**Hand-over after the visit to the toy importer**

The customer supplies retail chains with own-label electronic toys and renegotiates its prices with them every year. It wants a foldable mini camera quadcopter for beginners, who fly it in living rooms and on lawns in dry, calm weather.

**Volume and price.** 200,000 a year. The aim is 14 US dollars ex works for the aircraft with its battery, and about 3% less each following year.

**Size and mass**
- Folded, with propellers fitted, it goes into a carton recess of 205 x 155 x 65 mm.
- Open, with propellers turning, it stays within 290 x 290 mm.
- Ready to fly, it weighs at most 140 g.

**Flight**
- 18 minutes on one charge.
- It must also fly with the customer's four propeller guards, 2 g each. Each guard plugs into a 6.5 x 2.8 mm window at the outer end of an arm.

**Power**
- One 3.7 V lithium cell, with about 26 W drawn at full throttle.
- The charging lead in the box is 5 V, USB micro-B.
- Users change the battery by hand, without tools, and must never touch a bare cell or fit it the wrong way up.

**Pictures.** One view forward and one straight down, both sent to a phone. The forward view can be set before take-off anywhere from level to at least 60° down, and stays there.

**Rough handling.** It must survive a 21 N knock on its back, upward under the end of an arm, and sideways on an arm's end against its open position. The arms must not fold in flight.

**Our side.** We have a toolroom, presses for metal and plastics, machining, wire and sheet work, printing and an assembly hall. Outside suppliers cover electronics, castings, rubber, springs, foam, motors, batteries, fasteners and surface treatment.

The designer's answer:

**What the numbers ask**

The aircraft may weigh 140 g, and the guards add 8 g. I aim for 110 g. My estimate from the pieces is 130 g, still to be weighed, so I size the drive on that. The price rules out anything clever in the drive or camera. The 21 N knocks, not flight, set the strength of the arms and hinges.

**Large slow propellers**

Each rotor carries 130/4 = 32.5 g, or 0.32 N. Ideal hover power is √(T³/2ρA). A 114 mm propeller needs 1.15 W, and one of half the diameter needs 2.3 W. Small propellers directly on the motors would therefore roughly halve the flight time.

A large propeller takes about 3.1 mN·m in hover. An 8 x 16 mm coreless brushed motor gives 0.625 mN·m/A. Driving directly, it would need 5.1 A and turn 5.1² x 0.45 = 12 W into heat. Brushless motors could do it, but four of them with their controllers don't fit the price. I choose brushed motors with moulded gears.

**Gears and what they leave in hand**

A 12-tooth pinion and a 65-tooth gear of module 0.3 give 5.4 : 1 at 11.55 mm centres. I assume 88% efficiency and 0.18 A no-load current.

- Hover: 3.1/(5.4 x 0.88 x 0.625) + 0.18 = 1.22 A per motor.
- Full throttle: 1.7 A gives (1.7 - 0.18) x 0.625 x 5.4 x 0.88 = 4.5 mN·m.

At full throttle I estimate 185 g of lift, and 170 g when the cell is down to 3.5 V. Both need testing. With guards the aircraft weighs 138 g, so the margin on a tired battery is 170/138, about 1.23: not enough for wind. Whether it gives a beginner enough control must be flown; if it doesn't, the aircraft has to get lighter.

The shaft runs in two oil-impregnated bronze bushes. Lift pulls the gear's hub against the lower bush's flange. The pinion is PA6 and the gear acetal, greased.

**Folding beside the body**

Folding the front and rear arms at two levels would allow longer arms. A pod with its cover is 21.5 mm tall, though, and adding that to a 54.6 mm aircraft breaks the 65 mm limit. So all four arms swing at one level, about vertical axes, through 118°.

The arm length follows. At 34.2 mm from hinge to rotor, the folded pods on each side are 29 mm apart between axes. They are 24.8 mm across, which leaves 4.2 mm. Open, the rotors stand 141 mm apart across and 131 mm along, so the propeller discs clear each other by more than 16 mm. The price of this layout is a tight fold: the front pods stop 0.8 mm from the body's side.

**One pivot for load, leads and stop**

Each arm's root lies between plates of the upper and lower shells. A 3.6 mm post comes down from above and a hollow 7.2 mm spigot comes up from below. A 1.7 mm screw joins them. The motor's two leads pass round the post inside the arm's bore, so they twist with the fold instead of being pulled.

A sideways knock puts 21 x 34.2 = 718 N·mm on the hinge. The open stop works at most 5 mm from the axis, so it takes at least 144 N, and I make it a solid corner instead of a thin wall. An upward knock at the pod's rim pries the plates apart: 21 x 41/10, about 86 N, presses the lower one down. The screw, which enters the post by 4.4 mm, resists that.

**Keeping the arms open**

An acetal leaf presses on the arm's round root and rides over a bead just before each end of travel. I estimate that it holds 70 mN·m, to be tested. The rotor's reaction is 4.5 mN·m at full throttle, and about 12 on a sudden change of throttle. One leaf shape serves all four corners, because it fits either way up.

**A battery that users can handle**

An 1,800 mAh cell, 8 mm thick, would keep the aircraft up for 17 minutes, one too few. So the cell is a 2,000 mAh pouch of 34 g, 9 mm thick. Its closed case also holds the charging board and the micro-B socket. The case slides in from the tail. Chamfers on its lid match the bay's ribs, which refuse it upside down. One finger lifts the latch and pulls the pack out by a lip.

The pack meets a blade connector soldered to the flight board, which saves a pair of supply leads. With all motors at their 2.2 A limit the draw is 4 x 2.2 + 0.3 = 9.1 A. The connector carries 10 A, the cell 12 A, and the pack trips at 10 A. The supplier must still confirm that the trip's tolerance stays above 9.1 A, since a trip in flight stops all motors.

**Aiming the camera**

A servo would add cost and mass for something that is set once per flight. The camera head turns on two 4 mm axles instead. Each carries an O-ring, squeezed by 0.2 mm between the lower shell and the grille, and friction holds the angle. The second camera is fixed in the belly cover.

**Walls and moulds**

At 200,000 a year every structural plastic piece is injection moulded. The shells, arms and grille are ABS. Walls are mostly 0.9 mm, with body sides of 1.1 mm and a floor of 1 mm. The body parts at one level, z = 19, so the arm slots, battery mouth and nose open straight out of the two shell moulds. Most faces carry 0.8 to 1° of draft. Propellers and gear covers are PP, which is lighter than ABS and bends before it breaks.

Arms and propellers need two hands. Gear cover, gears, shaft, sleeve and detent are common to all corners, which keeps the number of moulds down.

**Boards and leads**

The flight board hangs over the battery on four screws. Motors plug in at its sides, lamps and video at its front. Forks and slots in the upper shell hold the motor leads while the body is closed. The motor pods are vented, not sealed, since use is in dry weather.

**Building and servicing**

Each arm is finished first: bushes, motor with pinion, gear with shaft, sleeve, cover. The upper shell then lies on its back and takes the top panel, board, detents, arms and grille. The lower shell follows with the camera, on eight screws. The video unit is plugged in through the belly hatch. Battery and propellers come last.

A propeller changes with one screw. An arm means removing the belly cover first, to unplug the video, and then the lower shell.

**Check against the brief**

- Folded size: met, about 182 x 139 x 55 mm, provided the user turns all blades parallel, about 31° from crosswise.
- Open size: met, 255 x 244 mm over the turning tips.
- Mass: 130 g estimated, against 140 g; to be weighed.
- Flight time: not shown yet, even without guards. Hover draws 4 x 1.22 + 0.3 = 5.2 A. Using 80% of 2.0 Ah gives 18 minutes, with so little to spare that it must be timed in flight. With guards the draw is 5.4 A, and the time falls just short of 18 minutes. That miss is open: the aircraft must lose about 4 g, or the customer must say whether the 18 minutes applies with guards.
- Flying with guards: the windows are there; lift to be tested.
- Power: met, (4 x 1.7 + 0.3) x 3.7 = 26 W.
- Battery change, cased cell and micro-B charging: met.
- Views: met, from level to 90° down, and a fixed one below. A bought Wi-Fi module sends both to the phone. The friction hold is to be tested.
- 21 N knocks: to be tested. The shoulder screws and the arm's root are the weak places. Their pull-out load and stress, and the bending of the top panel under a knock on the back, are to be worked out before release.
- Arms staying open: to be tested, with a calculated margin of 70/12, about 6, on a sudden change of throttle.
- Volume: the processes suit 200,000 a year.
- Price: not costed, so neither the 14 dollars nor the 3% less each following year is shown. Pieces, moulds and assembly must be priced first. Brushed motors, moulded gears, hand tilt and the shared corner pieces serve it.

design.py (build123d, millimetres) builds the pieces and their assembly, and ends with product, the parts list, where each made piece names the folder of its shop programs. Its other words: bodies: what moves as one, the first standing still; joins: how the copies of a body hold; joints: a tree, each at 0 in the pose drawn; after: joints that move first; holds_by: the pair that keeps a setting, or hand, or load; stops: copies that meet at the end of a range; couples: gears, screws, belts and cables; cables: drawn only; order: each copy with the way it comes from, and how far; show: about six seconds of the product at work; comes_out: pulls right out; bends: pressed aside as the other moves; limbs: a latch, tab or flap that bends as part of its piece; yearly: how many are made in a year; spec: the ratings, loads, sizes and flows of such a product; drives: what moves each axis; balances: it walks, flies, swims or balances. Part 1 of 2:

FILE: design.py
"""Folding camera quadcopter, arms open. The nose points to +y; the feet stand on z = 0."""
import math
from functools import cache

from build123d import *


CUT, KEEP = Mode.SUBTRACT, Mode.INTERSECT
UP = (Align.CENTER, Align.CENTER, Align.MIN)
WALL, DRAFT, FINE_DRAFT, GAP = 0.9, 1.0, 0.8, 0.15
SIDE, FLOOR, RIB = 1.24, 1, 1.1  # the body's sides as a share of the wall, its floor and its ribs' tips

# Screws that cut their own thread: diameter, pilot, clearance hole, boss
BODY_SCREW, BODY_PILOT, BODY_HOLE = 1.7, 1.35, 1.9
SMALL_SCREW, SMALL_PILOT, SMALL_HOLE, SMALL_BOSS = 1.4, 1.1, 1.6, 3.0

# Axes
HINGE_X, HINGE_Y, ARM_ANGLE, ARM_LENGTH, FOLD = 40.6, 48.7, 29, 34.2, 118
CORNERS = {"front right": (1, 1), "front left": (-1, 1), "rear left": (-1, -1), "rear right": (1, -1)}
BLADE_ANGLE, PACKED_ANGLE = 52, 31
CAMERA_Y, CAMERA_Z, CAMERA_TILT = 55.6, 12.8, 90

# Body: heights, and the right halves of its plans as (x, y, corner radius) from tail to nose
BELLY_Z, SEAM_Z, DECK_Z, BROW_Z, CHEEK_Y = 7.5, 19, 30, 31.4, 56.4
TAIL = [(0, -68.9, 60), (12.2, -68, 1.5)]
CANOPY = [(13.2, -65, 0), (13.6, -56.5, 6), (20.7, -48.5, 6)]
HOOD = [(23.3, 7.5, 0), (28.1, 14.3, 0), (28, 35, 100), (27.1, 54.3, 0)]
NOSE = [(21.3, 63.3, 30), (14.2, 69.8, 4), (0, 70.4, 100)]
HIPS = [(12.6, -66.9, 0), (23.8, -65, 6), (25.5, -50, 60), (27.6, -25.5, 12), (22.4, -13, 0)]
# The back: y, height of its flat, half width of the flat, slope of the facets beside it
CROWN = [(-72, 35.6, 12.1, 0.33), (-48, 36.9, 13.2, 0.33), (-24, 37.8, 14.8, 0.34), (0, 37.8, 15.8, 0.33),
         (24, 36.8, 16.3, 0.29), (48, 35.1, 16, 0.21), (72, 33.1, 14.2, 0.16)]
PANEL = [(12.8, -51.4, 3), (25, -38.5, 0), (26, 0, 0), (16.2, 29.2, 3.5)]
PANEL_SCREWS, PANEL_SEAT_Z, PANEL_THICK = [(0, 24), (0, -46)], 31.1, 1
BUTTON_Y, BUTTON_D, BUTTON_NECK, BUTTON_ROOT_Y, BUTTON_TOP = -11.5, 10.2, 4.2, -19.2, 38
BUTTON_SLOT = 0.6  # wide enough for the mould's steel
# The belly's edge: z, inset, how far the tail's corners tuck in, and the way up and in through the wall
BILGE = [(SEAM_Z, 0, 0, 0, SIDE), (14.5, 0.1, 0, 0.2, SIDE), (10, 0.2, 2.6, 0.4, SIDE), (8.3, 0.8, 3.2, 0.85, 0.9), (BELLY_Z, 2.3, 3.2, FLOOR / WALL, 0.25)]
CHIN = [(54.3, 22, 0), (54.3, 18, 0), (49.5, BELLY_Z, 7)]  # side view: y, z, radius
CHIN_Y, CHIN_HALF = 49.75, 20
FEET, FOOT_SIZE, FOOT_DRAFT = [(x, y) for x in (-21.8, 21.8) for y in (36.5, -38)], (4.8, 7.4), 4
NOSE_SCREWS, TAIL_SCREWS, WELL_Z = [(x, 46) for x in (-15, 15)], [(x, -54) for x in (-19.8, 19.8)], 17.4

# Shoulders, about the hinge with +x along the open arm, which folds toward -y
SHOULDER = [(1, -8.1, 1.5), (6, -4, 1.5), (6, 4, 1.5), (1, 8.1, 1.5), (-24, 10.7, 0), (-24, -10.7, 0)]
RIDGE = [(3.5, -2.9, 3.1), (3.5, 2.9, 3.1), (-23, 7, 0), (-23, -7, 0)]
PLATE_Z, JAW_LOW, JAW_HIGH, SHOULDER_Z, RIDGE_Z = 15.6, 17, 25.4, 27, 28
KEEL_Z, KEEL_SLOPE, HINGE_SEAT_Z = 14.8, 16, 14.4
SPIGOT_D, SPIGOT_BORE, PIVOT_D = 7.2, 4.8, 3.6
# The fork that holds a motor's leads where they leave the pivot stands between the folded neck and the detent
FORK, FORK_SLOT, LEAD_Z = [(-6.5, -1.6, 0), (-6.5, 2, 0), (-7.7, 1.35, 0), (-7.7, -2, 0)], 1.3, 16.3
# Detent: a tapered leaf of 11 N/mm, whose nose rides over a bead on the arm's barrel just before each stop. It holds about
# 70 mN m; the rotor's reaction turns the arm toward folding with 4.5, and with 12 on a step of the throttle
NOSE_ANGLE, BEAD_LEAD, BEAD_HEIGHT, NOSE_R, PRELOAD = 121, 10.5, 0.6, 0.45, 0.4
BEAD_ANGLES = (NOSE_ANGLE + BEAD_LEAD, NOSE_ANGLE + FOLD - BEAD_LEAD)
LEAF_LENGTH, LEAF_ROOT, LEAF_TIP, LEAF_HEIGHT, LEAF_Z, PEG, EYE = 15.8, 2.2, 1.2, 5, 22.6, 3.4, 5.4

# Arm, about its hinge
NECK_W, NECK_LOW, NECK_HIGH = 9.6, 17.1, 25.3
NECK_WALL, ROOT_ROOF, ROOT_X = 1.1, 2, 9  # the roof is thicker at the root, where it is the pivot's upper eye
NOTCH_X, NOTCH_LENGTH, NOTCH_DEPTH, NOTCH_HEIGHT = 4.8, 3, 1.4, 1.7
POD_R, POD_BACK, POD_BACK_HALF = 12.4, 18, 7.2
COVER_Z, POD_LOW, POD_RIM, POD_TOP = 10.7, 11.5, 30.3, 32.2
BRIDGE_W, BRIDGE_TOP = 6.4, 33
VENT_PITCH, VENTS, GUARD_SOCKET, GUARD_Z = 36, 7, (6.5, 2.8), 23.5
TOWER_D, TOWER_LOW, TOWER_TOP, TOWER_CAP, TOWER_SLOT = 10.5, 24.2, 37.7, 1.2, 2.2
NOSE_D, NOSE_BORE, NOSE_TOP = 4.6, 2.5, 35.2
POD_X = ARM_LENGTH - POD_BACK
COVER_SCREW_X, COVER_TOP = POD_X - 2.2, NECK_LOW + 1
CLIP_ANGLE, CLIP_W, CLIP_Z, CLIP_BEAD = 60, 4, 13.8, 0.25  # the gear cover's clips and the pod's beads, low enough to strip from their moulds

# Rotor drive, 5.4 : 1, its teeth greased
MODULE, PINION_TEETH, GEAR_TEETH, SHIFT, BACKLASH = 0.3, 12, 65, 0.3, 0.09
MOTOR_X = ARM_LENGTH - MODULE * (PINION_TEETH + GEAR_TEETH) / 2
MOTOR_D, MOTOR_LENGTH, MOTOR_SHAFT = 8, 16, 1  # coreless motor, size 816
MOTOR_Z = TOWER_TOP - TOWER_CAP - MOTOR_LENGTH
PINION_Z, PINION_WIDTH, PINION_FLOOR, GEAR_Z, GEAR_WIDTH, SPOKES = 15.3, 3.8, 0.8, 16.9, 1.6, 6
SHAFT_D, SHAFT_Z, SHAFT_LENGTH, BUSH_BORE = 1.96, 17, 25.5, 2
SEAT_D, SEAT_LENGTH, STUB_D, STUB_LENGTH = 2.1, 3, 1.8, 7  # the shaft's ends; the stub's knurl passes through the bushes
TOP_BUSH_D, TOP_BUSH_Z, TOP_BUSH_LENGTH = 3.5, 29.5, 2
THRUST_BUSH_D, THRUST_Z, THRUST_BUSH_LENGTH, FLANGE_D, FLANGE = 4, 20.5, 2.5, 5, 0.5
END_FLOAT = 0.15  # at each end, when gear and sleeve are pressed on until the shaft meets the floors of their bores
PRESS, BUSH_PRESS = 0.08, 0.05  # interference in acetal and on ribs, and of the bushes in ABS
SLEEVE_D, SLEEVE_KEY_D, SLEEVE_FLATS, SLEEVE_KEY_Z, SLEEVE_TOP = 4, 3.55, 2.8, 45.5, 51
SLEEVE_BORE_TOP = SHAFT_Z + SHAFT_LENGTH

# Propeller, turning anticlockwise from above: its plan from root to tip, and how far the trailing edge hangs
STEM_D, STEM_Z, HUB_LOW, HUB_TOP, BLADE_Z, PROP_SEAT_Z = 5.4, 39.4, 51.3, 54.6, 53.9, 53.2
PROP_R = 56.8
LEADING = [(0, 2.6, 0), (17.5, 7.9, 24), (36, 5.9, 100), (PROP_R - 0.6, 4.6, 3.4)]
TRAILING = [(0, -2.6, 0), (18, -11.8, 11), (36, -7.6, 100), (PROP_R - 0.6, -3.9, 3.4)]
DROOP = [(0, 0), (6, 2.3), (12, 5.6), (18, 8), (24, 7.6), (30, 6.3), (36, 5.2), (42, 4.1), (48, 3.1), (54, 2.3), (60, 1.7)]
HUB = [(7, 0, 1.8), (0, 4.7, 4.5), (-7, 0, 1.8), (0, -4.7, 4.5)]
BLADE_THICK, BLADE_EDGE = [(0, 1.2), (12, 1), (24, 0.85), (60, 0.8)], 0.5  # along the blade, and at its edges
GUSSET_ANGLE, GUSSET_PITCH, GUSSET_THICK, GUSSET_REACH = -33, 1.6, 0.6, 6.6
PIP_D, PIP_HEIGHT = 1.4, 0.3  # pips mark the clockwise propellers and their corners from below

# Nose
GRILLE, GRILLE_HALF = [(19.5, 50, 0), (19.5, 63.6, 0), (14.4, 69, 4), (0, 69.6, 100)], 18.5
BUMPER = [(26.3, 50, 0), (26, 60, 0), (24, 65.8, 1), (18.8, 65.8, 0), (14.4, 69.7, 4), (0, 70.3, 100)]
BUMPER_TOP, SLATS, SLAT_PITCH, SLAT_GAP, EAR = 21.4, 6, 1.6, 0.8, 1.1
LAMP_X, LAMP_Y, LAMP_Z, LAMP_BOX, LAMP_TOP = 22.1, 64.4, 25.8, 7.6, 30
RING_D, RING_BORE, RING_THICK, LED_D, LED_Y = 7.3, 5.3, 1, 3, 59.6
HEAD_D, HEAD_FRONT, HEAD_JOINT, HEAD_BACK = 11.6, 5.5, 1.8, -4
CRADLE_IN, CRADLE_OUT, CRADLE_R, CRADLE_RIBS, CAP_R, CAP_OUT = 6.1, 16.4, 4.2, 6, 3.4, 19.2
AXLE_D, AXLE_END, GROOVE_D, GROOVE_W = 4, 9.5, 3.1, 1.3
O_RING_X, O_RING_BORE, O_RING_CORD, O_RING_SQUEEZE = 8, 3, 1, 0.2
O_RING_SEAT = GROOVE_D / 2 + O_RING_CORD - O_RING_SQUEEZE
SENSOR, SENSOR_THICK, LENS_D, LENS_LENGTH = 6.5, 2.6, 6, 4.2  # camera module with an M6 lens
CABLE_TAIL = 7.5  # the contact end of its flat cable, 24 ways at 0.3

# Battery and its bay
CELL = (30, 60, 9)  # pouch cell, size 903060; over it and its strips 1.2 is left for it to swell
CASE_WALL, CASE_HALF, CASE_LOW, CASE_SEAM, CASE_TOP, CASE_FRONT, CASE_BACK = 0.95, 16.2, 8.8, 15, 21.2, 16, -68
CASE_KEY = 2  # chamfer round the lid: it leads the pack in, and the bay's matching corners refuse a pack that is upside down
CELL_Y, BAY_PLAY, LATCH_PLAY, LATCH_LIFT, LATCH_STOP = -19.5, 0.25, 0.5, 5.7, 1.35
LATCH_ROOT_Y, LATCH_TIP_Y, LATCH_W, BARB_Y, BARB_LENGTH, BARB = -49.5, -63, 18, -62.5, 5, 1.1
FINGER_WAY, LIP_THICK, LIP_Z = 13, 1.2, 4.8  # the way between the barbs, and the lip that the pack is pulled by
CHARGER, CHARGER_Y, CHARGER_Z = (26, 14, 0.8), -58.6, 13
USB = (7.5, 5, 2.5)  # USB micro-B socket
CONTACT, CONTACT_PITCH = (10, 4, 5), 5
SOCKET_FLANGE = (12.4, 1.4)  # lies behind the case's front wall, which so takes the pull of unplugging off the socket
BAY_HALF, BAY_TOP, RAIL_TOP = CASE_HALF + BAY_PLAY, CASE_TOP + BAY_PLAY, 11
HOLD_DOWN_Y, HOLD_DOWN_X, HOLD_DOWN_Z, RAMP, MOUTH_END_Y = (6, -27), 14.5, 20.6, (4.5, 2.8), -57
VENT, VENT_Y, VENT_BAR = (24, 28.7), -16.4, 6  # two openings in the belly air the pack
GUSSETS = [(11, 22.8), (-6, 19.6), (-25, 23.5)]  # y, and x of the top's inner edge

# Boards and belly
BOARD, BOARD_Y, BOARD_Z = (28, 48, 0.8), 3.5, 25
BOARD_SCREWS = [(x, y) for y in (24.3, -8) for x in (-11.2, 11.2)]
BOARD_FRONT, BOARD_BACK, BOARD_TOP = BOARD_Y + BOARD[1] / 2, BOARD_Y - BOARD[1] / 2, BOARD_Z + BOARD[2]
WIDE_SOCKET, WIDE_PITCH, LAMP_SOCKET_X, VIDEO_SOCKET_X = (6.75, 5.5, 3.5), 1.25, -4.1, 4.1  # Molex PicoBlade, 4 poles, right angle
MOTOR_SOCKET, MOTOR_PITCH, MOTOR_SOCKET_X, MOTOR_SOCKET_Y = (6.75, 6.1, 2), 1.5, 13.5, 15.5  # Molex Pico-Lock, 2 poles, right angle
LEAD_X, AERIAL_PAD, BAROMETER = 19.5, (-5.2, -18.6), (-8.7, 5.2)
SWITCH_HEIGHT, SWITCH_TRAVEL, SWITCH_GAP = 2.5, 0.2, 0.25  # tactile switch SKRP
FOAM, FOAM_FRAME, FOAM_WINDOW = (10, 10, 3), 1.5, 4  # the frame lifts the pad clear of the barometer, which is 0.95 high
HATCH, HATCH_Y, HATCH_Z, HATCH_SCREW_X = (37, 20.6), 32, 8.6, 16.4
VIDEO, VIDEO_Z = (28, 18, 0.8), 15.6


# ---------------------------------------------------------------- shared features
def polar(radius, angle):
    return Vector(radius * math.cos(math.radians(angle)), radius * math.sin(math.radians(angle)))


def lean(height, draft=DRAFT):
    return abs(height) * math.tan(math.radians(draft))


def both_sides(half):
    """A whole plan from its right half."""
    return half + [(-x, y, r) for x, y, r in half[::-1] if x]


def oblong(x0, x1, y0, y1, radius=0):
    return [(x0, y0, radius), (x1, y0, radius), (x1, y1, radius), (x0, y1, radius)]


def plan(corners, z=0, inset=0):
    """A face at height z from corners (x, y, radius), drawn in by inset."""
    points = [Vector(x, y, z) for x, y, _ in corners]
    sense = math.copysign(1, sum(a.cross(b).Z for a, b in zip(points, points[1:] + points[:1])))
    ends, edges = [], []
    for k, point in enumerate(points):
        a, b = (point - points[k - 1]).normalized(), (points[(k + 1) % len(points)] - point).normalized()
        turn, inward = math.atan2(a.cross(b).Z, a.dot(b)) * sense, Vector(0, 0, sense).cross(a + b).normalized()
        point += inward * (inset / math.cos(turn / 2))
        radius = corners[k][2] and max(corners[k][2] - math.copysign(1, turn) * inset, 0.2)
        run, rise = radius * abs(math.tan(turn / 2)), math.copysign(radius * (1 / math.cos(turn / 2) - 1), turn)
        ends.append((point - a * run, point + inward * rise, point + b * run))
    for (start, middle, end), following in zip(ends, ends[1:] + ends[:1]):
        if (end - start).length > 1e-6:
            edges.append(Edge.make_three_point_arc(start, middle, end))
        edges.append(Edge.make_line(end, following[0]))
    return Face(Wire(edges))


def drafted(corners, z0, z1, inset=0, draft=DRAFT):
    """A plan carried from z0 to z1, narrowing by its draft on the way."""
    with BuildPart() as solid:
        if draft:
            loft([plan(corners, z0, inset), plan(corners, z1, inset + lean(z1 - z0, draft))], ruled=True)
        else:
            extrude(plan(corners, z0, inset), abs(z1 - z0), dir=(0, 0, z1 - z0))
    return solid.part


def slab(corners, z0, z1, inset=0):
    return drafted(corners, z0, z1, inset, 0)


def turned(profile):
    """A body of revolution about z from (diameter, z) points."""
    with BuildPart() as solid:
        with BuildSketch(Plane.XZ):
            Polygon(*[(d / 2, z) for d, z in profile], align=None)
        revolve(axis=Axis.Z)
    return solid.part


def pin(d, z0, z1, draft=0):
    """A boss or bore of diameter d at its tip z0, widening by its draft to its root z1."""
    return turned([(0, z0), (d, z0), (d + 2 * lean(z1 - z0, draft), z1), (0, z1)])


def pilot(d, mouth, bottom, draft=0):
    """A hole with a lead-in at its mouth; with draft, d is its diameter half way down."""
    way, taper = math.copysign(0.3, bottom - mouth), lean(bottom - mouth, draft)
    return turned([(0, mouth), (d + taper + 0.4, mouth), (d + taper, mouth + way), (d - taper, bottom), (0, bottom)])


def pip(z):
    """A dot under a face at height z."""
    return pin(PIP_D, z - PIP_HEIGHT, z + 0.1, 20)


def along_y(solid):
    """Lays a solid that was drawn along z with its z to +y; its y then points down."""
    return solid.rotate(Axis.X, -90)


def along_x(solid):
    """Lays a solid that was drawn along z with its z to +x, its x to +y and its y up."""
    return Plane.YZ.location * solid


def from_front(corners, y0, y1, inset=0, draft=DRAFT):
    """A front view (x, z, radius) carried from y0 to y1."""
    return along_y(drafted([(x, -z, r) for x, z, r in corners], y0, y1, inset, draft))


def between(table, x):
    """The value at x in a table of (x, value, ...) rows."""
    a, b = next(((a, b) for a, b in zip(table, table[1:]) if x <= b[0]), table[-2:])
    return a[1] + (b[1] - a[1]) * (x - a[0]) / (b[0] - a[0])


def hinge(sx, sy):
    return Pos(sx * HINGE_X, sy * HINGE_Y) * Rot(0, 0, sy * (90 - sx * (90 - ARM_ANGLE)))


def at_hinges(solid):
    """A shoulder's feature at all four corners."""
    return [hinge(sx, sy) * (solid if sx == sy else solid.mirror(Plane.XZ)) for sx, sy in CORNERS.values()]


def left_and_right(solid):
    return [solid, solid.mirror(Plane.YZ)]


# ---------------------------------------------------------------- the body's skin
BACK_PLAN = both_sides(TAIL + CANOPY + HOOD + NOSE)
HIP_PLAN = both_sides(HIPS + [(18, -8, 0)])
PANEL_PLAN = both_sides(PANEL)


def belly_plan(tuck=0):
    return both_sides([(x - tuck * (k == 1), y, r) for k, (x, y, r) in enumerate(HIPS)] + HOOD + [(27, 60, 0)])


@cache
def crown(depth):
    """All that lies under the faceted back, lowered by depth."""
    with BuildPart() as solid:
        for y, z, half, slope in CROWN:
            with BuildSketch(Plane.XZ.offset(-y)):
                Polygon(*[p[:2] for p in both_sides([(34, 10, 0), (34, z - depth - slope * (34 - half), 0), (half, z - depth, 0)])], align=None)
        loft()
    return solid.part


@cache
def upper_skin(depth):
    """The body above the seam with its shoulders, at a depth under its surface."""
    with BuildPart() as hips:
        add(drafted(HIP_PLAN, SEAM_Z, DECK_Z - 1.15 * depth, depth))
        if not depth:
            chamfer(hips.edges().group_by(Axis.Z)[-1], 0.5)
    with BuildPart() as shoulder:
        add(drafted(SHOULDER, SEAM_Z, SHOULDER_Z - 1.2 * depth, depth))
        if not depth:
            chamfer(shoulder.edges().group_by(Axis.Z)[-1], 0.5)
            add(drafted(RIDGE, SHOULDER_Z, RIDGE_Z, draft=38))
        else:
            with BuildPart():
                add(drafted(RIDGE, SHOULDER_Z - 1.2 * depth, RIDGE_Z - 1.2 * depth, 0.7 * depth, 38))
                add(slab(oblong(-4.5, 10, -10, 10), SEAM_Z, 40), mode=CUT)
    with BuildPart() as skin:
        add(drafted(BACK_PLAN, SEAM_Z, 40, SIDE * depth))
        add(crown(1.05 * depth), mode=KEEP)
        add(hips.part)
        add(at_hinges(shoulder.part))
    return skin.part


def keel(depth):
    """The wedge under a shoulder, in which the motor's leads run."""
    z = KEEL_Z + 1.05 * depth
    with BuildPart() as wedge:
        add(drafted(RIDGE, JAW_LOW, BELLY_Z + depth, depth, 3))
        add(from_front([(4, z + lean(4, KEEL_SLOPE), 0), (-25, z - lean(25, KEEL_SLOPE), 0), (-25, 0, 0), (4, 0, 0)], -9, 9, draft=0), mode=CUT)
        if depth:
            add(slab(oblong(-SPIGOT_D / 2 - 0.1, 5, -9, 9), 0, SEAM_Z), mode=CUT)
    return wedge.part


def cradle(depth):
    """One of the ribbed housings beside the camera."""
    side = [(CHIN_Y - 4, SEAM_Z, 0), (CHIN_Y - 4, CAMERA_Z - CRADLE_R, 0), (CAMERA_Y + CRADLE_R - 0.1, CAMERA_Z - CRADLE_R, CRADLE_R), (CAMERA_Y + CRADLE_R + 0.1, SEAM_Z, 0)]
    side = [(y, z + depth * (z == SEAM_Z), r) for y, z, r in side]
    with BuildPart() as housing:
        add(along_x(slab(side, 0, 30, depth)))
        add(drafted(oblong(CRADLE_IN, CRADLE_OUT, 40, 70), SEAM_Z, 0, depth), mode=KEEP)
    return housing.part


@cache
def lower_skin(depth):
    """The body under the seam with its shoulders, feet and camera cradle, at a depth under its surface."""
    side = [(-75, 22, 0), *CHIN, (-75, BELLY_Z, 0)]
    with BuildPart() as skin:
        loft([plan(belly_plan(tuck), z + depth * up, inset + depth * inward) for z, inset, tuck, up, inward in BILGE], ruled=True)
        add(Pos(0, -0.15 * depth) * along_x(slab(side, -35, 35, depth)), mode=KEEP)
        add(drafted(oblong(-CHIN_HALF, CHIN_HALF, CHIN_Y, 70), SEAM_Z, 0, -SIDE * depth, -FINE_DRAFT), mode=CUT)
        add(left_and_right(cradle(SIDE * depth)))
        add(at_hinges(drafted(SHOULDER, SEAM_Z, PLATE_Z + depth * (JAW_LOW - PLATE_Z), 1.12 * depth)))
        add(at_hinges(keel(depth)))
        w, l = FOOT_SIZE
        with Locations(*FEET):
            add(drafted(oblong(-w / 2, w / 2, -l / 2, l / 2, 0.8), BELLY_Z + 1.2, 1.2 * depth, 1.2 * depth, FOOT_DRAFT))
    return skin.part


def jaw(z0, z1, draft, play=0):
    """The room in which an arm's neck swings; its two walls are the arm's stops."""
    side, run = polar(NECK_W / 2, -FOLD - 90), polar(18, -FOLD)
    corners = [(0, NECK_W / 2, 0), (side.X, side.Y, 0), (side.X + run.X, side.Y + run.Y, 0), (10, -16, 0), (10, NECK_W / 2, 0)]
    return drafted(corners, z0, z1, -0.02 - play, draft)


def fold_stop(start, z0, z1, draft):
    """The wall across a shoulder that the folded neck lies against."""
    with BuildPart() as wall:
        add(drafted(oblong(start, 16, -NECK_W / 2 - 1.2 * WALL, -NECK_W / 2 + 0.4), z0, z1, 0, draft).rotate(Axis.Z, -FOLD))
        add(slab(SHOULDER, 0, 40, WALL / 2), mode=KEEP)
    return wall.part


def open_stop():
    """A solid corner behind the edge that the open neck lies against; the barrel's beads pass inside it."""
    with BuildPart() as corner:
        add(drafted(oblong(-1, 8, NECK_W / 2 - 0.5, 10), SEAM_Z, SHOULDER_Z - WALL / 2, 0, -FINE_DRAFT))
        add(slab(SHOULDER, 0, 40, WALL / 2), mode=KEEP)
        add(pin(NECK_W + 2 * BEAD_HEIGHT + 0.3, SHOULDER_Z, SEAM_Z - 1, FINE_DRAFT), mode=CUT)
    return corner.part


def lead_fork():
    """Holds a motor's leads on the shoulder's centre line, just under the barrel's rim, while the lower shell goes on."""
    with BuildPart() as fork:
        add(drafted(FORK, LEAD_Z - 1.2, RIDGE_Z - WALL / 2, 0, -0.6))
        add(along_x(slab(both_sides([(FORK_SLOT / 2 + 0.2, LEAD_Z - 1.3, 0), (FORK_SLOT / 2, LEAD_Z + 0.4, 0)]), -10, 0)), mode=CUT)
    return fork.part


def detent_place():
    """The middle of the detent's eye; its leaf runs along +x to the barrel, which lies to -y."""
    return Rot(0, 0, NOSE_ANGLE - 90) * Pos(-LEAF_LENGTH, NECK_W / 2 + BEAD_HEIGHT + LEAF_ROOT / 2, LEAF_Z)


def panel_recess(depth, outset):
    with BuildPart() as recess:
        add(slab(PANEL_PLAN, DECK_Z + 1, 42, -outset))
        add(crown(depth), mode=CUT)
    return recess.part


def nose_opening():
    return drafted(oblong(-32, 32, CHEEK_Y, 75), BROW_Z, SEAM_Z - 1, 0, -FINE_DRAFT)


def bay_mouth():
    return drafted(oblong(-BAY_HALF, BAY_HALF, -72, -62), CASE_LOW, SEAM_Z + 1, 0, -FINE_DRAFT)


def bay_roof(front):
    """The room of the battery's lid, from the tail to that y."""
    key = CASE_KEY + 0.2
    return from_front(both_sides([(BAY_HALF, CASE_SEAM, 0), (BAY_HALF, BAY_TOP - key, 0), (BAY_HALF - key, BAY_TOP, 0)]), -72, front, draft=0)


def panel_cup():
    return pin(SMALL_BOSS + 0.3, PANEL_SEAT_Z, 39, DRAFT)


@cache
def make_upper_shell():
    with BuildPart() as room:
        add(upper_skin(WALL))
        add(panel_recess(PANEL_THICK + 1.15 * WALL, WALL), mode=CUT)
    with BuildPart() as opening:  # under the top panel
        add(slab(both_sides([(11.8, -49.6, 2), (18.8, -42, 2), (18.4, 10, 6), (15.7, 21.5, 2)]), DECK_Z + 2, 42))
        with Locations(*PANEL_SCREWS):
            add(slab(oblong(-4, 4, -4, 4, 2), 0, 45), mode=CUT)
        for y in HOLD_DOWN_Y:
            add(left_and_right(slab(oblong(HOLD_DOWN_X - 0.5, 25, y - RAMP[0] - 1, y + 1.5), 0, 45)), mode=CUT)
        x, y = BOARD_SCREWS[-1]
        add(left_and_right(slab(oblong(x - 2.2, 25, y - 2.2, y + 2.2, 2), 0, 45)), mode=CUT)
    with BuildPart() as ribs:
        # The battery's roof: a rail from the mouth, and two cross ribs that each begin with a ramp
        rail, (run, rise) = (HOLD_DOWN_X, HOLD_DOWN_X + RIB), RAMP
        add(drafted(oblong(*rail, -68, MOUTH_END_Y), HOLD_DOWN_Z, 39, 0, -0.6))
        for y in HOLD_DOWN_Y:
            with BuildPart():
                add(drafted([(rail[0], y - run, 0), (rail[1], y - run, 0), (rail[1], y - RIB / 2, 0), (28, y - RIB / 2, 0), (28, y + RIB / 2, 0), (rail[0], y + RIB / 2, 0)], HOLD_DOWN_Z, 39, 0, -0.6))
                add(along_x(slab([(y - 0.8, HOLD_DOWN_Z, 0), (y - run - 0.8, HOLD_DOWN_Z + rise, 0), (y - run - 0.8, HOLD_DOWN_Z, 0)], 0, 30)), mode=CUT)
        # A slot in the rear rib holds a motor's leads outside the battery's way
        y = HOLD_DOWN_Y[1]
        add(Pos(LEAD_X, 0) * from_front(both_sides([(FORK_SLOT / 2 + 0.3, SEAM_Z, 0), (FORK_SLOT / 2, BOARD_Z - 0.4, 0)]), y - 1, y + 1, draft=0), mode=CUT)
        # The flight board's bosses, each tied to the side wall
        for x, y in BOARD_SCREWS[1::2]:
            add(drafted(oblong(x, 28, y - RIB / 2, y + RIB / 2), DECK_Z + 1, 39, 0, -0.6))
            add(Pos(x, y) * pin(SMALL_BOSS, BOARD_TOP, 39, FINE_DRAFT))
            add(Pos(x, y) * pilot(SMALL_PILOT, BOARD_TOP, BOARD_TOP + 5.2, FINE_DRAFT), mode=CUT)
        add(upper_skin(WALL / 2), mode=KEEP)
        add(panel_recess(PANEL_THICK + 0.55 * WALL, WALL / 2), mode=CUT)
    with BuildPart() as shell:
        add(upper_skin(0))
        add(panel_recess(PANEL_THICK, 0), mode=CUT)
        add(room.part, mode=CUT)
        add(opening.part, mode=CUT)
        add(left_and_right(ribs.part))
        add(nose_opening(), mode=CUT)
        add(bay_roof(CASE_FRONT), mode=CUT)
        # Hinges: stops, the leads' fork, thrust face, pivot post and the detent's peg
        with BuildPart():
            add(at_hinges(fold_stop(4, SEAM_Z, RIDGE_Z, -FINE_DRAFT)))
            add(at_hinges(detent_place() * drafted(oblong(-PEG / 2 - 0.5, PEG / 2 + 0.5, -PEG / 2 - 0.1, PEG / 2 + 0.1), LEAF_HEIGHT / 2, 14, 0, -FINE_DRAFT)))
            add(upper_skin(WALL / 2), mode=KEEP)
        add(at_hinges(open_stop()))
        add(at_hinges(jaw(SEAM_Z, JAW_HIGH, DRAFT)), mode=CUT)
        add(at_hinges(lead_fork()))
        add(at_hinges(slab(oblong(-4, 5.4, -4.4, 4.4, 3), JAW_HIGH, SHOULDER_Z - 0.6)))
        add(at_hinges(pin(PIVOT_D, JAW_LOW, JAW_HIGH, FINE_DRAFT)))
        add(at_hinges(pilot(BODY_PILOT, JAW_LOW, JAW_LOW + 6, FINE_DRAFT)), mode=CUT)
        with BuildPart(mode=Mode.PRIVATE) as peg:
            add(slab(oblong(-PEG / 2, PEG / 2, -PEG / 2, PEG / 2), -0.5, LEAF_HEIGHT / 2))
            chamfer(peg.edges().group_by(Axis.Z)[0], 0.3)
            add(pin(1.2, LEAF_HEIGHT / 2, -0.5, DRAFT), mode=CUT)
        add(at_hinges(detent_place() * peg.part))
        # Screw posts, and cups for the top panel's bosses. The grille's ears are pressed on the nose posts, up to a rib
        with Locations(*NOSE_SCREWS):
            add(drafted(oblong(-2.3, 2.3, -RIB / 2, RIB / 2), SEAM_Z + EAR, 34.4, 0, -0.6))
        for places, low, high in ((NOSE_SCREWS, SEAM_Z, 34.6), (TAIL_SCREWS, SEAM_Z - 0.6, DECK_Z - 0.5)):
            with Locations(*places):
                add(pin(SMALL_BOSS, low, high, 0.6))
                add(pilot(SMALL_PILOT - 0.05, low, low + 5, FINE_DRAFT), mode=CUT)
        for x, y in PANEL_SCREWS:
            with Locations((x, y)):
                add(pin(SMALL_BOSS + 0.3 + 2 * WALL, PANEL_SEAT_Z - WALL, between(CROWN, y) - 1.6, DRAFT))
                add(panel_cup(), mode=CUT)
                add(pin(SMALL_HOLE, PANEL_SEAT_Z - 2, PANEL_SEAT_Z), mode=CUT)
    return shell.part


SWITCH_TOP = BOARD_TOP + SWITCH_HEIGHT


@cache
def make_top_panel():
    with BuildPart() as panel:
        add(drafted(BACK_PLAN, SEAM_Z, 40))
        add(slab(PANEL_PLAN, DECK_Z, 42, 0.25), mode=KEEP)
        add(crown(0), mode=KEEP)
        add(crown(PANEL_THICK), mode=CUT)
        # The power button is a tongue of the panel, with a pin down to the switch
        with BuildSketch(Plane.XY.offset(34)):
            for grow, mode in ((2 * BUTTON_SLOT, Mode.ADD), (0, CUT)):
                with Locations((0, BUTTON_Y)):
                    Circle((BUTTON_D + grow) / 2, mode=mode)
                    Rectangle(BUTTON_NECK + grow, BUTTON_Y - BUTTON_ROOT_Y, align=(Align.CENTER, Align.MAX), mode=mode)
        extrude(amount=6, mode=CUT)
        with BuildSketch(Plane.XY.offset(BUTTON_TOP - 0.5)):
            with Locations((0, BUTTON_Y)):
                Circle(3.5)
                Circle(2.8, mode=CUT)
            with Locations((0, BUTTON_Y + 2.2)):
                Rectangle(3, 4, mode=CUT)
                Rectangle(0.7, 3.4)
        extrude(amount=0.8)
        with Locations((0, BUTTON_Y)):
            add(pin(2, SWITCH_TOP + SWITCH_GAP, BUTTON_TOP - 0.6, DRAFT))
        # Bosses for its screws
        for x, y in PANEL_SCREWS:
            with Locations((x, y)):
                add(pin(SMALL_BOSS, PANEL_SEAT_Z, between(CROWN, y) - 0.5, FINE_DRAFT))
                add(pilot(SMALL_PILOT, PANEL_SEAT_Z, between(CROWN, y) - WALL, FINE_DRAFT), mode=CUT)
    return panel.part


FLOOR_Z = BELLY_Z + FLOOR
CONTACT_Y = CASE_FRONT + 0.1 + CONTACT[1] / 2


def hatch_plan():
    return oblong(-HATCH[0] / 2, HATCH[0] / 2, HATCH_Y - HATCH[1] / 2, HATCH_Y + HATCH[1] / 2, 2)


def screw_well():
    return pin(SMALL_BOSS, WELL_Z, BELLY_Z - 1, FINE_DRAFT)


def camera_slots():
    half = [(AXLE_D / 2 + 0.06, CAMERA_Z - AXLE_D / 2, AXLE_D / 2), (AXLE_D / 2 + 0.25, SEAM_Z + 1, 0)]
    return [Pos(0, CAMERA_Y) * along_x(slab(both_sides(half), -AXLE_END, AXLE_END)), drafted(oblong(-3.5, 3.5, CHIN_Y - 3, CHIN_Y + 1), SEAM_Z, CAMERA_Z - 1)]


def ring_seat():
    """Pinches an O-ring of the camera's axle, which also keeps the camera in while the shells are closed."""
    half = [(O_RING_SEAT, CAMERA_Z - O_RING_SEAT, O_RING_SEAT - 0.05), (O_RING_SEAT + 0.05, CAMERA_Z + 1.5, 0), (O_RING_SEAT + 0.5, CAMERA_Z + 3, 0)]
    with BuildPart() as seat:
        add(drafted(oblong(CRADLE_IN + 0.7, O_RING_X + 0.9, CAMERA_Y - O_RING_SEAT - 1.2, 70), CAMERA_Z + 2.5, BELLY_Z, 0, -FINE_DRAFT))
        add(cradle(WALL / 2), mode=KEEP)
        add(Pos(0, CAMERA_Y) * along_x(slab(both_sides(half), O_RING_X - GROOVE_W / 2, AXLE_END)), mode=CUT)
    return seat.part


def lead_way():
    """A funnel, some three times as wide as the slot of the fork that holds the leads, which lets them out of the hollow pivot into the keel."""
    return along_x(slab(both_sides([(1.9, KEEL_Z + 0.5, 0), (2.1, JAW_LOW, 0), (2.6, SEAM_Z + 0.5, 0)]), -5, -1.7))


def connector_slot():
    """Takes the battery's push and pull off the connector, which hangs from the flight board."""
    w, l, h = CONTACT
    low, top = CASE_SEAM - h / 2 - 0.2, CASE_SEAM + 0.4
    body, flange = oblong(-w / 2, w / 2, CASE_FRONT - 2, CONTACT_Y + l / 2), oblong(-w / 2 - 1.2, w / 2 + 1.2, CONTACT_Y - 0.7, CONTACT_Y + 0.7)
    with BuildPart() as slot:
        add(drafted(oblong(-w / 2 - 2.5, w / 2 + 2.5, CASE_FRONT, CONTACT_Y + l / 2 + 1.5), top, FLOOR_Z - 0.2, 0, -FINE_DRAFT))
        add(drafted(oblong(-w / 2 + 0.3, w / 2 - 0.3, CASE_FRONT - 1, CONTACT_Y + l / 2 - 0.1), top + 1, FLOOR_Z), mode=CUT)
        for outline in (body, flange):
            add(slab(outline, low, top, -0.12), mode=CUT)
            add(drafted(outline, top - 0.6, top, -0.12, -30), mode=CUT)
    return slot.part


@cache
def make_lower_shell():
    with BuildPart() as guides:
        # Rails beside and under the battery run the bay's whole length; gussets tie them to the wall, and stand up inside the upper shell to locate it
        add(drafted(oblong(BAY_HALF, BAY_HALF + RIB, -68, CASE_FRONT - 2), RAIL_TOP, FLOOR_Z - 0.3, 0, -FINE_DRAFT))
        add(slab(oblong(12.5, 14, -68, CASE_FRONT), FLOOR_Z - 0.2, CASE_LOW))
        for y, x in GUSSETS:
            with BuildPart():
                add(drafted(oblong(BAY_HALF, 30, y - RIB / 2, y + RIB / 2), SEAM_Z + 1.2, FLOOR_Z - 0.3, 0, -0.6))
                add(from_front([(BAY_HALF + 0.5, 0, 0), (BAY_HALF + 0.5, RAIL_TOP - 0.2, 0), (x, SEAM_Z + 1.5, 0), (32, SEAM_Z + 1.5, 0), (32, 0, 0)], y - 1, y + 1, draft=0), mode=KEEP)
        with BuildPart(mode=KEEP):
            add(lower_skin(WALL / 2))
            add(drafted(belly_plan(), SEAM_Z, SEAM_Z + 1.2, SIDE * WALL + 0.2, 12))
    with BuildPart() as ribbing:
        add(along_x(slab([(CAMERA_Y - 1, 22, 0), (CAMERA_Y - 1, CAMERA_Z - CRADLE_R, 0), (CAMERA_Y + CRADLE_R - 0.1, CAMERA_Z - CRADLE_R, CRADLE_R), (CAMERA_Y + CRADLE_R + 0.15, 22, 0)], 0, 30, -0.45)))
        with BuildPart(mode=KEEP):
            pitch = (CRADLE_OUT - CRADLE_IN - 1.3) / (CRADLE_RIBS - 1)
            for k in range(CRADLE_RIBS):
                x = CRADLE_IN + 0.65 + k * pitch
                add(drafted(oblong(x - 0.55, x + 0.55, 40, 70), SEAM_Z, BELLY_Z, 0, FINE_DRAFT))
    with BuildPart() as shell:
        add(lower_skin(0))
        add(left_and_right(ribbing.part))
        add(left_and_right(Pos(0, CAMERA_Y, CAMERA_Z) * along_x(turned([(0, CRADLE_OUT - 0.6), (2 * CAP_R, CRADLE_OUT - 0.6), (2 * CAP_R, CAP_OUT - 0.5), (2 * CAP_R - 1, CAP_OUT), (0, CAP_OUT)]))))
        add(lower_skin(WALL), mode=CUT)
        add(left_and_right(guides.part))
        # Hinges: stops, a pin that keeps the detent on its peg, the hollow spigot and the screw's seat
        with BuildPart():
            add(at_hinges(detent_place() * Pos(0, 0.1 - EYE / 2) * pin(1.6, -LEAF_HEIGHT / 2 - 0.25, BELLY_Z - LEAF_Z, DRAFT)))
            add(lower_skin(WALL / 2), mode=KEEP)
        add(at_hinges(fold_stop(8.5, SEAM_Z, JAW_LOW - 0.5, 0)))
        add(at_hinges(jaw(JAW_LOW, SEAM_Z + 1, 0, 0.05)), mode=CUT)
        add(at_hinges(turned([(0, HINGE_SEAT_Z), (4.4, HINGE_SEAT_Z), (SPIGOT_D - 0.6, PLATE_Z + 0.2), (SPIGOT_D, JAW_LOW), (SPIGOT_D, SEAM_Z - 0.3), (SPIGOT_D - 0.6, SEAM_Z),
                              (SPIGOT_BORE, SEAM_Z), (SPIGOT_BORE, JAW_LOW), (0, JAW_LOW)])))
        add(at_hinges(lead_way()), mode=CUT)
        add(at_hinges(pin(BODY_HOLE, HINGE_SEAT_Z - 1, JAW_LOW)), mode=CUT)
        add([hinge(sx, sy) * Pos(-3, 6 * side) * pip(PLATE_Z) for sx, sy in CORNERS.values() if sx != sy for side in (-1, 1)])
        # Camera: seats for its O-rings, bearing slots for its axles, and a notch for its cable
        add(left_and_right(ring_seat()))
        add(camera_slots(), mode=CUT)
        # Screw wells
        with BuildPart():
            with Locations(*NOSE_SCREWS, *TAIL_SCREWS):
                add(pin(SMALL_BOSS + 2.2 * WALL, SEAM_Z, BELLY_Z, FINE_DRAFT))
            add(lower_skin(WALL / 2), mode=KEEP)
        with Locations(*NOSE_SCREWS, *TAIL_SCREWS):
            add(screw_well(), mode=CUT)
            add(pin(SMALL_HOLE, WELL_Z, SEAM_Z), mode=CUT)
        with Locations(*TAIL_SCREWS):
            add(pilot(SMALL_BOSS + GAP, SEAM_Z, SEAM_Z - 0.6), mode=CUT)
        # Battery bay: mouth, the latch's window with a way out for the finger, the connector's slot, and vents
        add(bay_mouth(), mode=CUT)
        add(slab(oblong(-LATCH_W / 2 - 1, LATCH_W / 2 + 1, BARB_Y - LATCH_PLAY, BARB_Y + 12, 0.8), BELLY_Z - 1, CASE_LOW + 1), mode=CUT)
        add(slab(oblong(-FINGER_WAY / 2, FINGER_WAY / 2, -72, BARB_Y), BELLY_Z - 1, CASE_LOW + 1), mode=CUT)
        add(connector_slot())
        with Locations((0, VENT_Y)):
            add(slab(oblong(-VENT[0] / 2, VENT[0] / 2, -VENT_BAR / 2, VENT_BAR / 2), FLOOR_Z - 0.2, CASE_LOW - 0.1, -0.7))
            with GridLocations(0, VENT[1] + VENT_BAR, 1, 2):
                add(slab(oblong(-VENT[0] / 2, VENT[0] / 2, -VENT[1] / 2, VENT[1] / 2, 3), BELLY_Z - 1, FLOOR_Z + 1), mode=CUT)
        # Hatch for the video unit
        add(slab(hatch_plan(), FLOOR_Z - 0.2, HATCH_Z + 1.2, -1.1))
        add(slab(hatch_plan(), BELLY_Z - 1, HATCH_Z, -GAP), mode=CUT)
        add(slab(oblong(-VIDEO[0] / 2, VIDEO[0] / 2, HATCH_Y - VIDEO[1] / 2, HATCH_Y + VIDEO[1] / 2), BELLY_Z, FLOOR_Z + 2, -0.3), mode=CUT)
        with Locations((-HATCH_SCREW_X, HATCH_Y), (HATCH_SCREW_X, HATCH_Y)):
            add(pin(SMALL_BOSS, FLOOR_Z + 5.8, FLOOR_Z + 0.5, DRAFT))
            add(pilot(SMALL_PILOT, HATCH_Z, FLOOR_Z + 4.8, FINE_DRAFT), mode=CUT)
    return shell.part


@cache
def make_belly_cover():
    with BuildPart() as cover:
        add(slab(hatch_plan(), BELLY_Z, HATCH_Z))
        with Locations((0, HATCH_Y)):
            half = SENSOR / 2 + 0.1
            add(drafted(oblong(-half, half, -half, half, 1), FLOOR_Z + 5, FLOOR_Z, -1.15 * WALL, -FINE_DRAFT))
            add(drafted(oblong(-half, half, -half, half, 1), FLOOR_Z + 3.6, FLOOR_Z + 6, 0, -FINE_DRAFT), mode=CUT)
            add(pin(LENS_D + 0.2, BELLY_Z, FLOOR_Z + 4, FINE_DRAFT), mode=CUT)
            with GridLocations(2 * HATCH_SCREW_X, 0, 2, 1):
                add(pin(SMALL_HOLE, BELLY_Z, HATCH_Z), mode=CUT)
            with GridLocations(VIDEO[0] - 3, 0, 2, 1):
                add(drafted(oblong(-0.5, 0.5, -3.5, 3.5), VIDEO_Z, FLOOR_Z, 0, -FINE_DRAFT))
            with GridLocations(16.4, 0, 2, 1), GridLocations(0, 3, 1, 5):
                add(slab(oblong(-2.6, 2.6, -0.8, 0.8, 0.75), BELLY_Z, HATCH_Z), mode=CUT)
    return cover.part


# ---------------------------------------------------------------- nose
GRILLE_Y = CHEEK_Y + 0.1


def grille_body(depth):
    lamp = oblong(LAMP_X - LAMP_BOX / 2 - 3 * bool(depth), LAMP_X + LAMP_BOX / 2, BUMPER_TOP - WALL, LAMP_TOP)
    with BuildPart() as solid:
        add(from_front(oblong(-GRILLE_HALF, GRILLE_HALF, SEAM_Z + 0.3 * depth, BROW_Z - 0.1), GRILLE_Y, 72, depth, FINE_DRAFT))
        add(slab(both_sides(GRILLE), 0, 40, 1.9 * depth), mode=KEEP)
        add(left_and_right(from_front(lamp, GRILLE_Y, LAMP_Y - depth, depth)))
    return solid.part


def grille_relief():
    """Opens the grille's top, which the hood covers"""
    return from_front(oblong(-GRILLE_HALF + 2.5, GRILLE_HALF - 2.5, BROW_Z - 2, BROW_Z + 1), LAMP_Y + 0.5, GRILLE_Y - 1, 0, -2)


def ear_hole():
    return pilot(SMALL_BOSS - 0.02, SEAM_Z + EAR + 0.1, SEAM_Z - 0.1)


def reflector():
    return along_y(pin(LED_D + GAP, LAMP_Y - 1, LAMP_Y + RING_THICK, 16))


@cache
def make_grille():
    with BuildPart() as bumper:
        add(from_front(oblong(-26, 26, SEAM_Z, BUMPER_TOP), GRILLE_Y, 72, 0, FINE_DRAFT))
        add(slab(both_sides(BUMPER), 0, 40), mode=KEEP)
    with BuildPart() as grooves:
        for k in range(SLATS):
            z = BUMPER_TOP + 0.2 + k * SLAT_PITCH
            add(slab(oblong(-GRILLE_HALF - 0.5, GRILLE_HALF + 0.5, LAMP_Y + 0.2, 72), z, z + SLAT_GAP))
        add(slab(both_sides(GRILLE), 0, 40, 0.8), mode=CUT)
    with BuildPart() as grille:
        add(grille_body(0))
        add(grooves.part, mode=CUT)
        add(bumper.part)
        add(grille_body(WALL), mode=CUT)
        add(grille_relief(), mode=CUT)
        # Each lamp: a seat for its ring, a reflector cone and a socket for a 3 mm LED
        with Locations((-LAMP_X, 0, LAMP_Z), (LAMP_X, 0, LAMP_Z)):
            add(along_y(pin(RING_BORE - 0.1, LAMP_Y + RING_THICK - 0.1, LAMP_Y - 0.5)))
            add(along_y(pin(LED_D + GAP + 1.9, LED_Y + 1, LAMP_Y - 0.5, 0.5)))
            add(along_y(pilot(LED_D + GAP, LED_Y + 1, LAMP_Y)), mode=CUT)
            add(reflector(), mode=CUT)
        # Ears that are pressed on the nose posts, and fingers that squeeze the O-rings on the camera's axles
        x, y = NOSE_SCREWS[1]
        with BuildPart(mode=Mode.PRIVATE) as ear:
            add(from_front(oblong(4.5, 24.2, SEAM_Z, SEAM_Z + EAR + 0.1), GRILLE_Y, y - 4, 0, 0.5))
            add(slab([(4, 60, 0), (4, CHIN_Y - 1, 0), (x - 3.5, CHIN_Y - 1, 0), (x - 2.8, y - 2.8, 2), (x + 2.8, y - 2.8, 2), (x + 3.5, CHIN_Y - 1, 0), (26, CHIN_Y - 1, 0), (26, 60, 0)], 0, 40), mode=KEEP)
            add(slab(oblong(O_RING_X - 0.6, O_RING_X + 1, CAMERA_Y - 1.2, CAMERA_Y + 1.2), CAMERA_Z + O_RING_SEAT, SEAM_Z + 0.5))
            add(Pos(x, y) * ear_hole(), mode=CUT)
        add(left_and_right(ear.part))
    return grille.part


def make_headlight_ring():
    with BuildPart() as ring:
        Cylinder(RING_D / 2, RING_THICK, align=UP)
        chamfer(ring.edges().group_by(Axis.Z)[-1], 0.2)
        Hole(RING_BORE / 2)
    return ring.part


SENSOR_Z = HEAD_JOINT - 1.2 - SENSOR_THICK


def make_camera_bezel():
    """The front half of the camera's head; z runs along the line of sight from the tilt axis."""
    bore, lens = HEAD_D - 2 * WALL - 0.1, LENS_D + 0.2
    with BuildPart() as bezel:
        add(turned([(HEAD_D, HEAD_JOINT), (HEAD_D - 0.1, HEAD_FRONT - 0.3), (HEAD_D - 0.7, HEAD_FRONT), (HEAD_D - 2.6, HEAD_FRONT), (HEAD_D - 3, HEAD_FRONT - 0.4),
                    (lens, HEAD_FRONT - 0.8), (lens, HEAD_FRONT - 1.8), (bore - 2, HEAD_FRONT - 1.8), (bore - 2.1, SENSOR_Z + SENSOR_THICK), (bore - 0.3, SENSOR_Z + SENSOR_THICK), (bore, HEAD_JOINT)]))
    return bezel.part


def cable_slot():
    """Passes the contact end of the camera's flat cable."""
    return drafted(oblong(-CABLE_TAIL / 2 - 0.25, CABLE_TAIL / 2 + 0.25, -0.7, 0.7, 0.3), HEAD_BACK, HEAD_JOINT, 0, -DRAFT)


def make_camera_back():
    half, near, far, end = SENSOR / 2 + 0.1, O_RING_X - GROOVE_W / 2, O_RING_X + GROOVE_W / 2, AXLE_END - 0.1
    with BuildPart() as back:
        add(turned([(0, HEAD_BACK), (HEAD_D - 4.4, HEAD_BACK), (HEAD_D - 0.6, HEAD_BACK + 1.8), (HEAD_D, 0), (HEAD_D, HEAD_JOINT), (0, HEAD_JOINT)]))
        # Axles, each with a groove for its O-ring
        add(left_and_right(along_x(turned([(0, 4), (AXLE_D, 4), (AXLE_D, near), (GROOVE_D, near), (GROOVE_D, far), (AXLE_D, far), (AXLE_D, end - 0.3), (AXLE_D - 0.6, end), (0, end)]))))
        add(pin(HEAD_D + 0.2, HEAD_JOINT, HEAD_FRONT), mode=CUT)
        # The module's pocket and the slot for its cable
        add(pin(HEAD_D - 2 * WALL - 0.05, SENSOR_Z + SENSOR_THICK - 0.2, HEAD_JOINT, DRAFT), mode=CUT)
        add(drafted(oblong(-half, half, -half, half, 1), SENSOR_Z, HEAD_JOINT, 0, -DRAFT), mode=CUT)
        add(cable_slot(), mode=CUT)
    return back.part


# ---------------------------------------------------------------- arms
def pod_plan(radius, back, half):
    """A drum round the rotor that tapers to a flat back."""
    angle = math.degrees(math.atan2(half, -back) - math.acos(radius / math.hypot(back, half)))
    touch = polar(radius, angle)
    points = [(ARM_LENGTH + x, y) for x, y in ((-back, -half), (touch.X, -touch.Y), (radius, 0), (touch.X, touch.Y), (-back, half))]
    return Face(Wire([Edge.make_line(*points[:2]), Edge.make_three_point_arc(*points[1:4]), Edge.make_line(*points[3:]), Edge.make_line(points[4], points[0])]))


def pod_level(z, inset):
    return Pos(0, 0, z) * pod_plan(POD_R - inset, POD_BACK - inset, POD_BACK_HALF - 0.75 * inset)

def pod(depth):
    with BuildPart() as drum:
        top = Pos(0, 0, POD_TOP - 1.05 * depth) * pod_plan(3.8, ARM_LENGTH - MOTOR_X, 2.8)
        loft([pod_level(POD_LOW, depth), pod_level(POD_RIM - 0.8 * depth, depth + lean(POD_RIM - POD_LOW, FINE_DRAFT)), top], ruled=True)
    return drum.part


def neck(depth):
    half = NECK_W / 2
    with BuildPart() as beam:
        add(drafted([(-half, -half, half - 0.01), (POD_X + 2, -half, 0), (POD_X + 2, half, 0), (-half, half, half - 0.01)], NECK_LOW, NECK_HIGH - depth, depth))
    return beam.part


def under_arm():
    """All that lies under the arm's lower edge."""
    return from_front([(-30, 0, 0), (70, 0, 0), (70, POD_LOW, 0), (POD_X, POD_LOW, 0), (POD_X - 1.6, NECK_LOW, 0), (-30, NECK_LOW, 0)], -40, 40, draft=0)


def motor_seat():
    """The tower's bore, with four crush ribs that grip the can"""
    grip = (MOTOR_D - PRESS) / 2
    with BuildPart() as rib:
        add(from_front([(grip + 0.3, TOWER_LOW + 2, 0), (grip, TOWER_LOW + 5, 0), (grip, TOWER_TOP, 0), (6, TOWER_TOP, 0), (6, TOWER_LOW + 2, 0)], -1, 1, draft=0))
        add(drafted(oblong(0, 7, -0.35, 0.35), TOWER_TOP, TOWER_LOW, 0, FINE_DRAFT), mode=KEEP)
    with BuildPart() as seat:
        add(pin(MOTOR_D + 0.1, TOWER_TOP - TOWER_CAP, TOWER_LOW, FINE_DRAFT))
        with PolarLocations(0, 4, 45):
            add(rib.part, mode=CUT)
    return Pos(MOTOR_X, 0) * seat.part


def tower_slots():
    """Four slots that air the motor; its leads lie in the long one, which faces the neck."""
    slots = []
    w, top = TOWER_SLOT / 2, TOWER_TOP + 1
    short, long = [(w - 0.15, BRIDGE_TOP + 0.2, 0.8), (w, top, 0)], [(w, TOWER_LOW - 1, 0), (w - 0.15, POD_RIM + 0.2, 0), (w, top, 0)]
    for angle, half in ((0, short), (90, short), (180, long), (270, short)):
        slots.append(Pos(MOTOR_X, 0) * along_x(slab(both_sides(half), 2.7, TOWER_D / 2 + 0.05)).rotate(Axis.Z, angle))
    return [*slots, drafted(oblong(MOTOR_X - TOWER_D / 2 - 0.06, MOTOR_X - MOTOR_D / 2, 0.3 - w, w - 0.3), POD_RIM + 0.2, TOWER_LOW - 1, 0, -DRAFT)]


def guard_socket(reach=1):
    """The window in the pod's tip that takes a propeller guard's plug."""
    w, h = GUARD_SOCKET
    return along_x(drafted(oblong(-w / 2, w / 2, GUARD_Z - h / 2, GUARD_Z + h / 2, 0.3), ARM_LENGTH + POD_R - 2, ARM_LENGTH + POD_R + reach, 0, -DRAFT))


def stop_notch():
    return from_front(oblong(NOTCH_X, NOTCH_X + NOTCH_LENGTH, NECK_HIGH - NOTCH_HEIGHT, NECK_HIGH + 1, 0.5), NECK_W / 2 - NOTCH_DEPTH, NECK_W, draft=0)


def lead_channel():
    """The hollow of the neck, under the root's thick roof and round a wall that backs the notch."""
    inner, roof = NECK_W / 2 - NECK_WALL - lean(NECK_HIGH - NECK_LOW), NECK_HIGH - ROOT_ROOF
    with BuildPart() as channel:
        add(drafted(oblong(NECK_W / 2, POD_X + 2, -inner, inner), NECK_HIGH - WALL, POD_LOW - 1, 0, -DRAFT))
        add(drafted(oblong(0, NECK_W / 2 + 1, -2.8, 2.8), NECK_LOW, roof))
        add(from_front([(0, roof, 0), (ROOT_X, roof, 0), (ROOT_X + 3, NECK_HIGH - WALL + 0.1, 0), (0, NECK_HIGH, 0)], -5, 5, draft=0), mode=CUT)
        add(drafted(oblong(NOTCH_X - 0.8, ROOT_X, NECK_W / 2 - NOTCH_DEPTH - NECK_WALL, 5), NECK_HIGH - NOTCH_HEIGHT - NECK_WALL, NECK_HIGH, 0, -10), mode=CUT)
    return channel.part


CLIP_R = POD_R - WALL - lean(CLIP_Z - POD_LOW, FINE_DRAFT)


def at_clips(profile, width):
    """A short length of a ring round the rotor, from (radius, z) points, on each side of the pod's tip."""
    with BuildPart() as length:
        add(turned([(2 * r, z) for r, z in profile]))
        add(drafted(oblong(-width / 2, width / 2, 0, POD_R), POD_LOW, GEAR_Z), mode=KEEP)
    return [Pos(ARM_LENGTH, 0) * length.part.rotate(Axis.Z, side * CLIP_ANGLE - 90) for side in (-1, 1)]


@cache
def make_arm_a():
    """The front right and rear left arm."""
    half = NECK_W / 2
    with BuildPart() as arm:
        add(neck(0))
        chamfer(arm.edges().group_by(Axis.Z)[-1], 0.5)
        with BuildPart():  # the neck flares into the pod
            for x, w, top in ((POD_X - 1.6, half - 0.2, NECK_HIGH - 0.2), (POD_X + 0.4, half + 1.4, NECK_HIGH + 1.7)):
                with BuildSketch(Plane.YZ.offset(x)):
                    Polygon((-w, POD_LOW), (w, POD_LOW), (w - 0.4, top), (0.4 - w, top), align=None)
            loft()
        add(under_arm(), mode=CUT)
        add(pod(0))
        with BuildPart(mode=Mode.PRIVATE) as bead:  # for the detent
            crest = half + BEAD_HEIGHT
            add(drafted([(half - 0.6, -1.25, 0), (crest, -0.42, 0.35), (crest, 0.42, 0.35), (half - 0.6, 1.25, 0)], NECK_LOW, NECK_HIGH - 0.5, draft=0.6))
        add([bead.part.rotate(Axis.Z, angle) for angle in BEAD_ANGLES])
        add(pod(WALL), mode=CUT)
        # Beads inside the pod's wall for the gear cover's clips
        tip, foot = CLIP_R - CLIP_BEAD, CLIP_R + CLIP_BEAD
        add(at_clips([(foot, CLIP_Z - 1.3), (tip, CLIP_Z - 0.2), (tip, CLIP_Z), (foot, CLIP_Z + 2 * CLIP_BEAD)], CLIP_W + 1))
        # The hollow pivot and the channel for the leads
        add(turned([(0, NECK_LOW), (SPIGOT_D + 0.7, NECK_LOW), (SPIGOT_D + 0.25, NECK_LOW + 0.3), (SPIGOT_D + 0.05, NECK_HIGH - ROOT_ROOF), (0, NECK_HIGH - ROOT_ROOF)]), mode=CUT)
        add(pilot(PIVOT_D + 0.4, NECK_HIGH, NECK_LOW), mode=CUT)
        add(lead_channel(), mode=CUT)
        add(stop_notch(), mode=CUT)
        add(guard_socket(), mode=CUT)
        with Locations((COVER_SCREW_X, 0)):
            add(pin(SMALL_BOSS, COVER_TOP, NECK_HIGH - 0.5, FINE_DRAFT))
            add(pilot(SMALL_PILOT, COVER_TOP, NECK_HIGH - 2, FINE_DRAFT), mode=CUT)
        # Vents in the pod's top
        with Locations((ARM_LENGTH, 0)):
            for k in range(VENTS):
                add(slab([(5, -0.6, 0.3), (POD_R - 1.6, -1.6, 0.3), (POD_R - 1.6, 1.6, 0.3), (5, 0.6, 0.3)], POD_RIM - 3, POD_TOP + 1).rotate(Axis.Z, (k - VENTS // 2) * VENT_PITCH), mode=CUT)
            for side in (-1, 1):
                add(slab([(-4.6, 4 * side, 0.3), (-10.8, 7.4 * side, 0.3), (-6.2, 9 * side, 0.3)], POD_RIM - 3, POD_TOP + 1), mode=CUT)
        # Motor tower, and the bridge from it to the shaft's nose
        add(drafted(oblong(MOTOR_X, ARM_LENGTH + BRIDGE_W / 2, -BRIDGE_W / 2, BRIDGE_W / 2, BRIDGE_W / 2 - 0.3), POD_TOP - 0.5, BRIDGE_TOP, 0, 12))
        with Locations((MOTOR_X, 0)):
            add(turned([(0, TOWER_LOW), (TOWER_D - 0.2, TOWER_LOW), (TOWER_D, POD_RIM + 0.4), (TOWER_D - 0.4, TOWER_TOP - 0.6), (TOWER_D - 1.5, TOWER_TOP), (0, TOWER_TOP)]))
            add(pin(1, TOWER_TOP + 0.15, TOWER_TOP))
        add(drafted(oblong(POD_X + 0.6, MOTOR_X - 3, -2.4, 2.4), TOWER_LOW, POD_RIM - 0.3, 0, -FINE_DRAFT))
        # Shaft tower with its two bush seats, tied to the motor tower by a web
        add(drafted(oblong(MOTOR_X + 4, ARM_LENGTH - 2, -0.5, 0.5), TOWER_LOW, POD_TOP - 0.5, 0, -FINE_DRAFT))
        with Locations((ARM_LENGTH, 0)):
            mouth, shoulder = THRUST_Z + FLANGE, THRUST_Z + THRUST_BUSH_LENGTH + 0.3
            add(pin(THRUST_BUSH_D + 1.9, mouth, POD_TOP - 0.5, FINE_DRAFT))
            add(pin(NOSE_D, NOSE_TOP, POD_TOP - 0.5, FINE_DRAFT))
            add(pilot(THRUST_BUSH_D - BUSH_PRESS, mouth, shoulder, 0.6), mode=CUT)
            add(pin(TOP_BUSH_D + 0.1, TOP_BUSH_Z, shoulder, DRAFT), mode=CUT)
            add(pin(TOP_BUSH_D - BUSH_PRESS, TOP_BUSH_Z, TOP_BUSH_Z + TOP_BUSH_LENGTH), mode=CUT)
            add(pin(NOSE_BORE, TOP_BUSH_Z + TOP_BUSH_LENGTH, NOSE_TOP, DRAFT), mode=CUT)
        add(motor_seat(), mode=CUT)
        add(tower_slots(), mode=CUT)
    return arm.part


def make_arm_b():
    """The front left and rear right arm."""
    with BuildPart() as arm:
        add(make_arm_a())
        mirror(about=Plane.XZ, mode=Mode.REPLACE)
    return arm.part
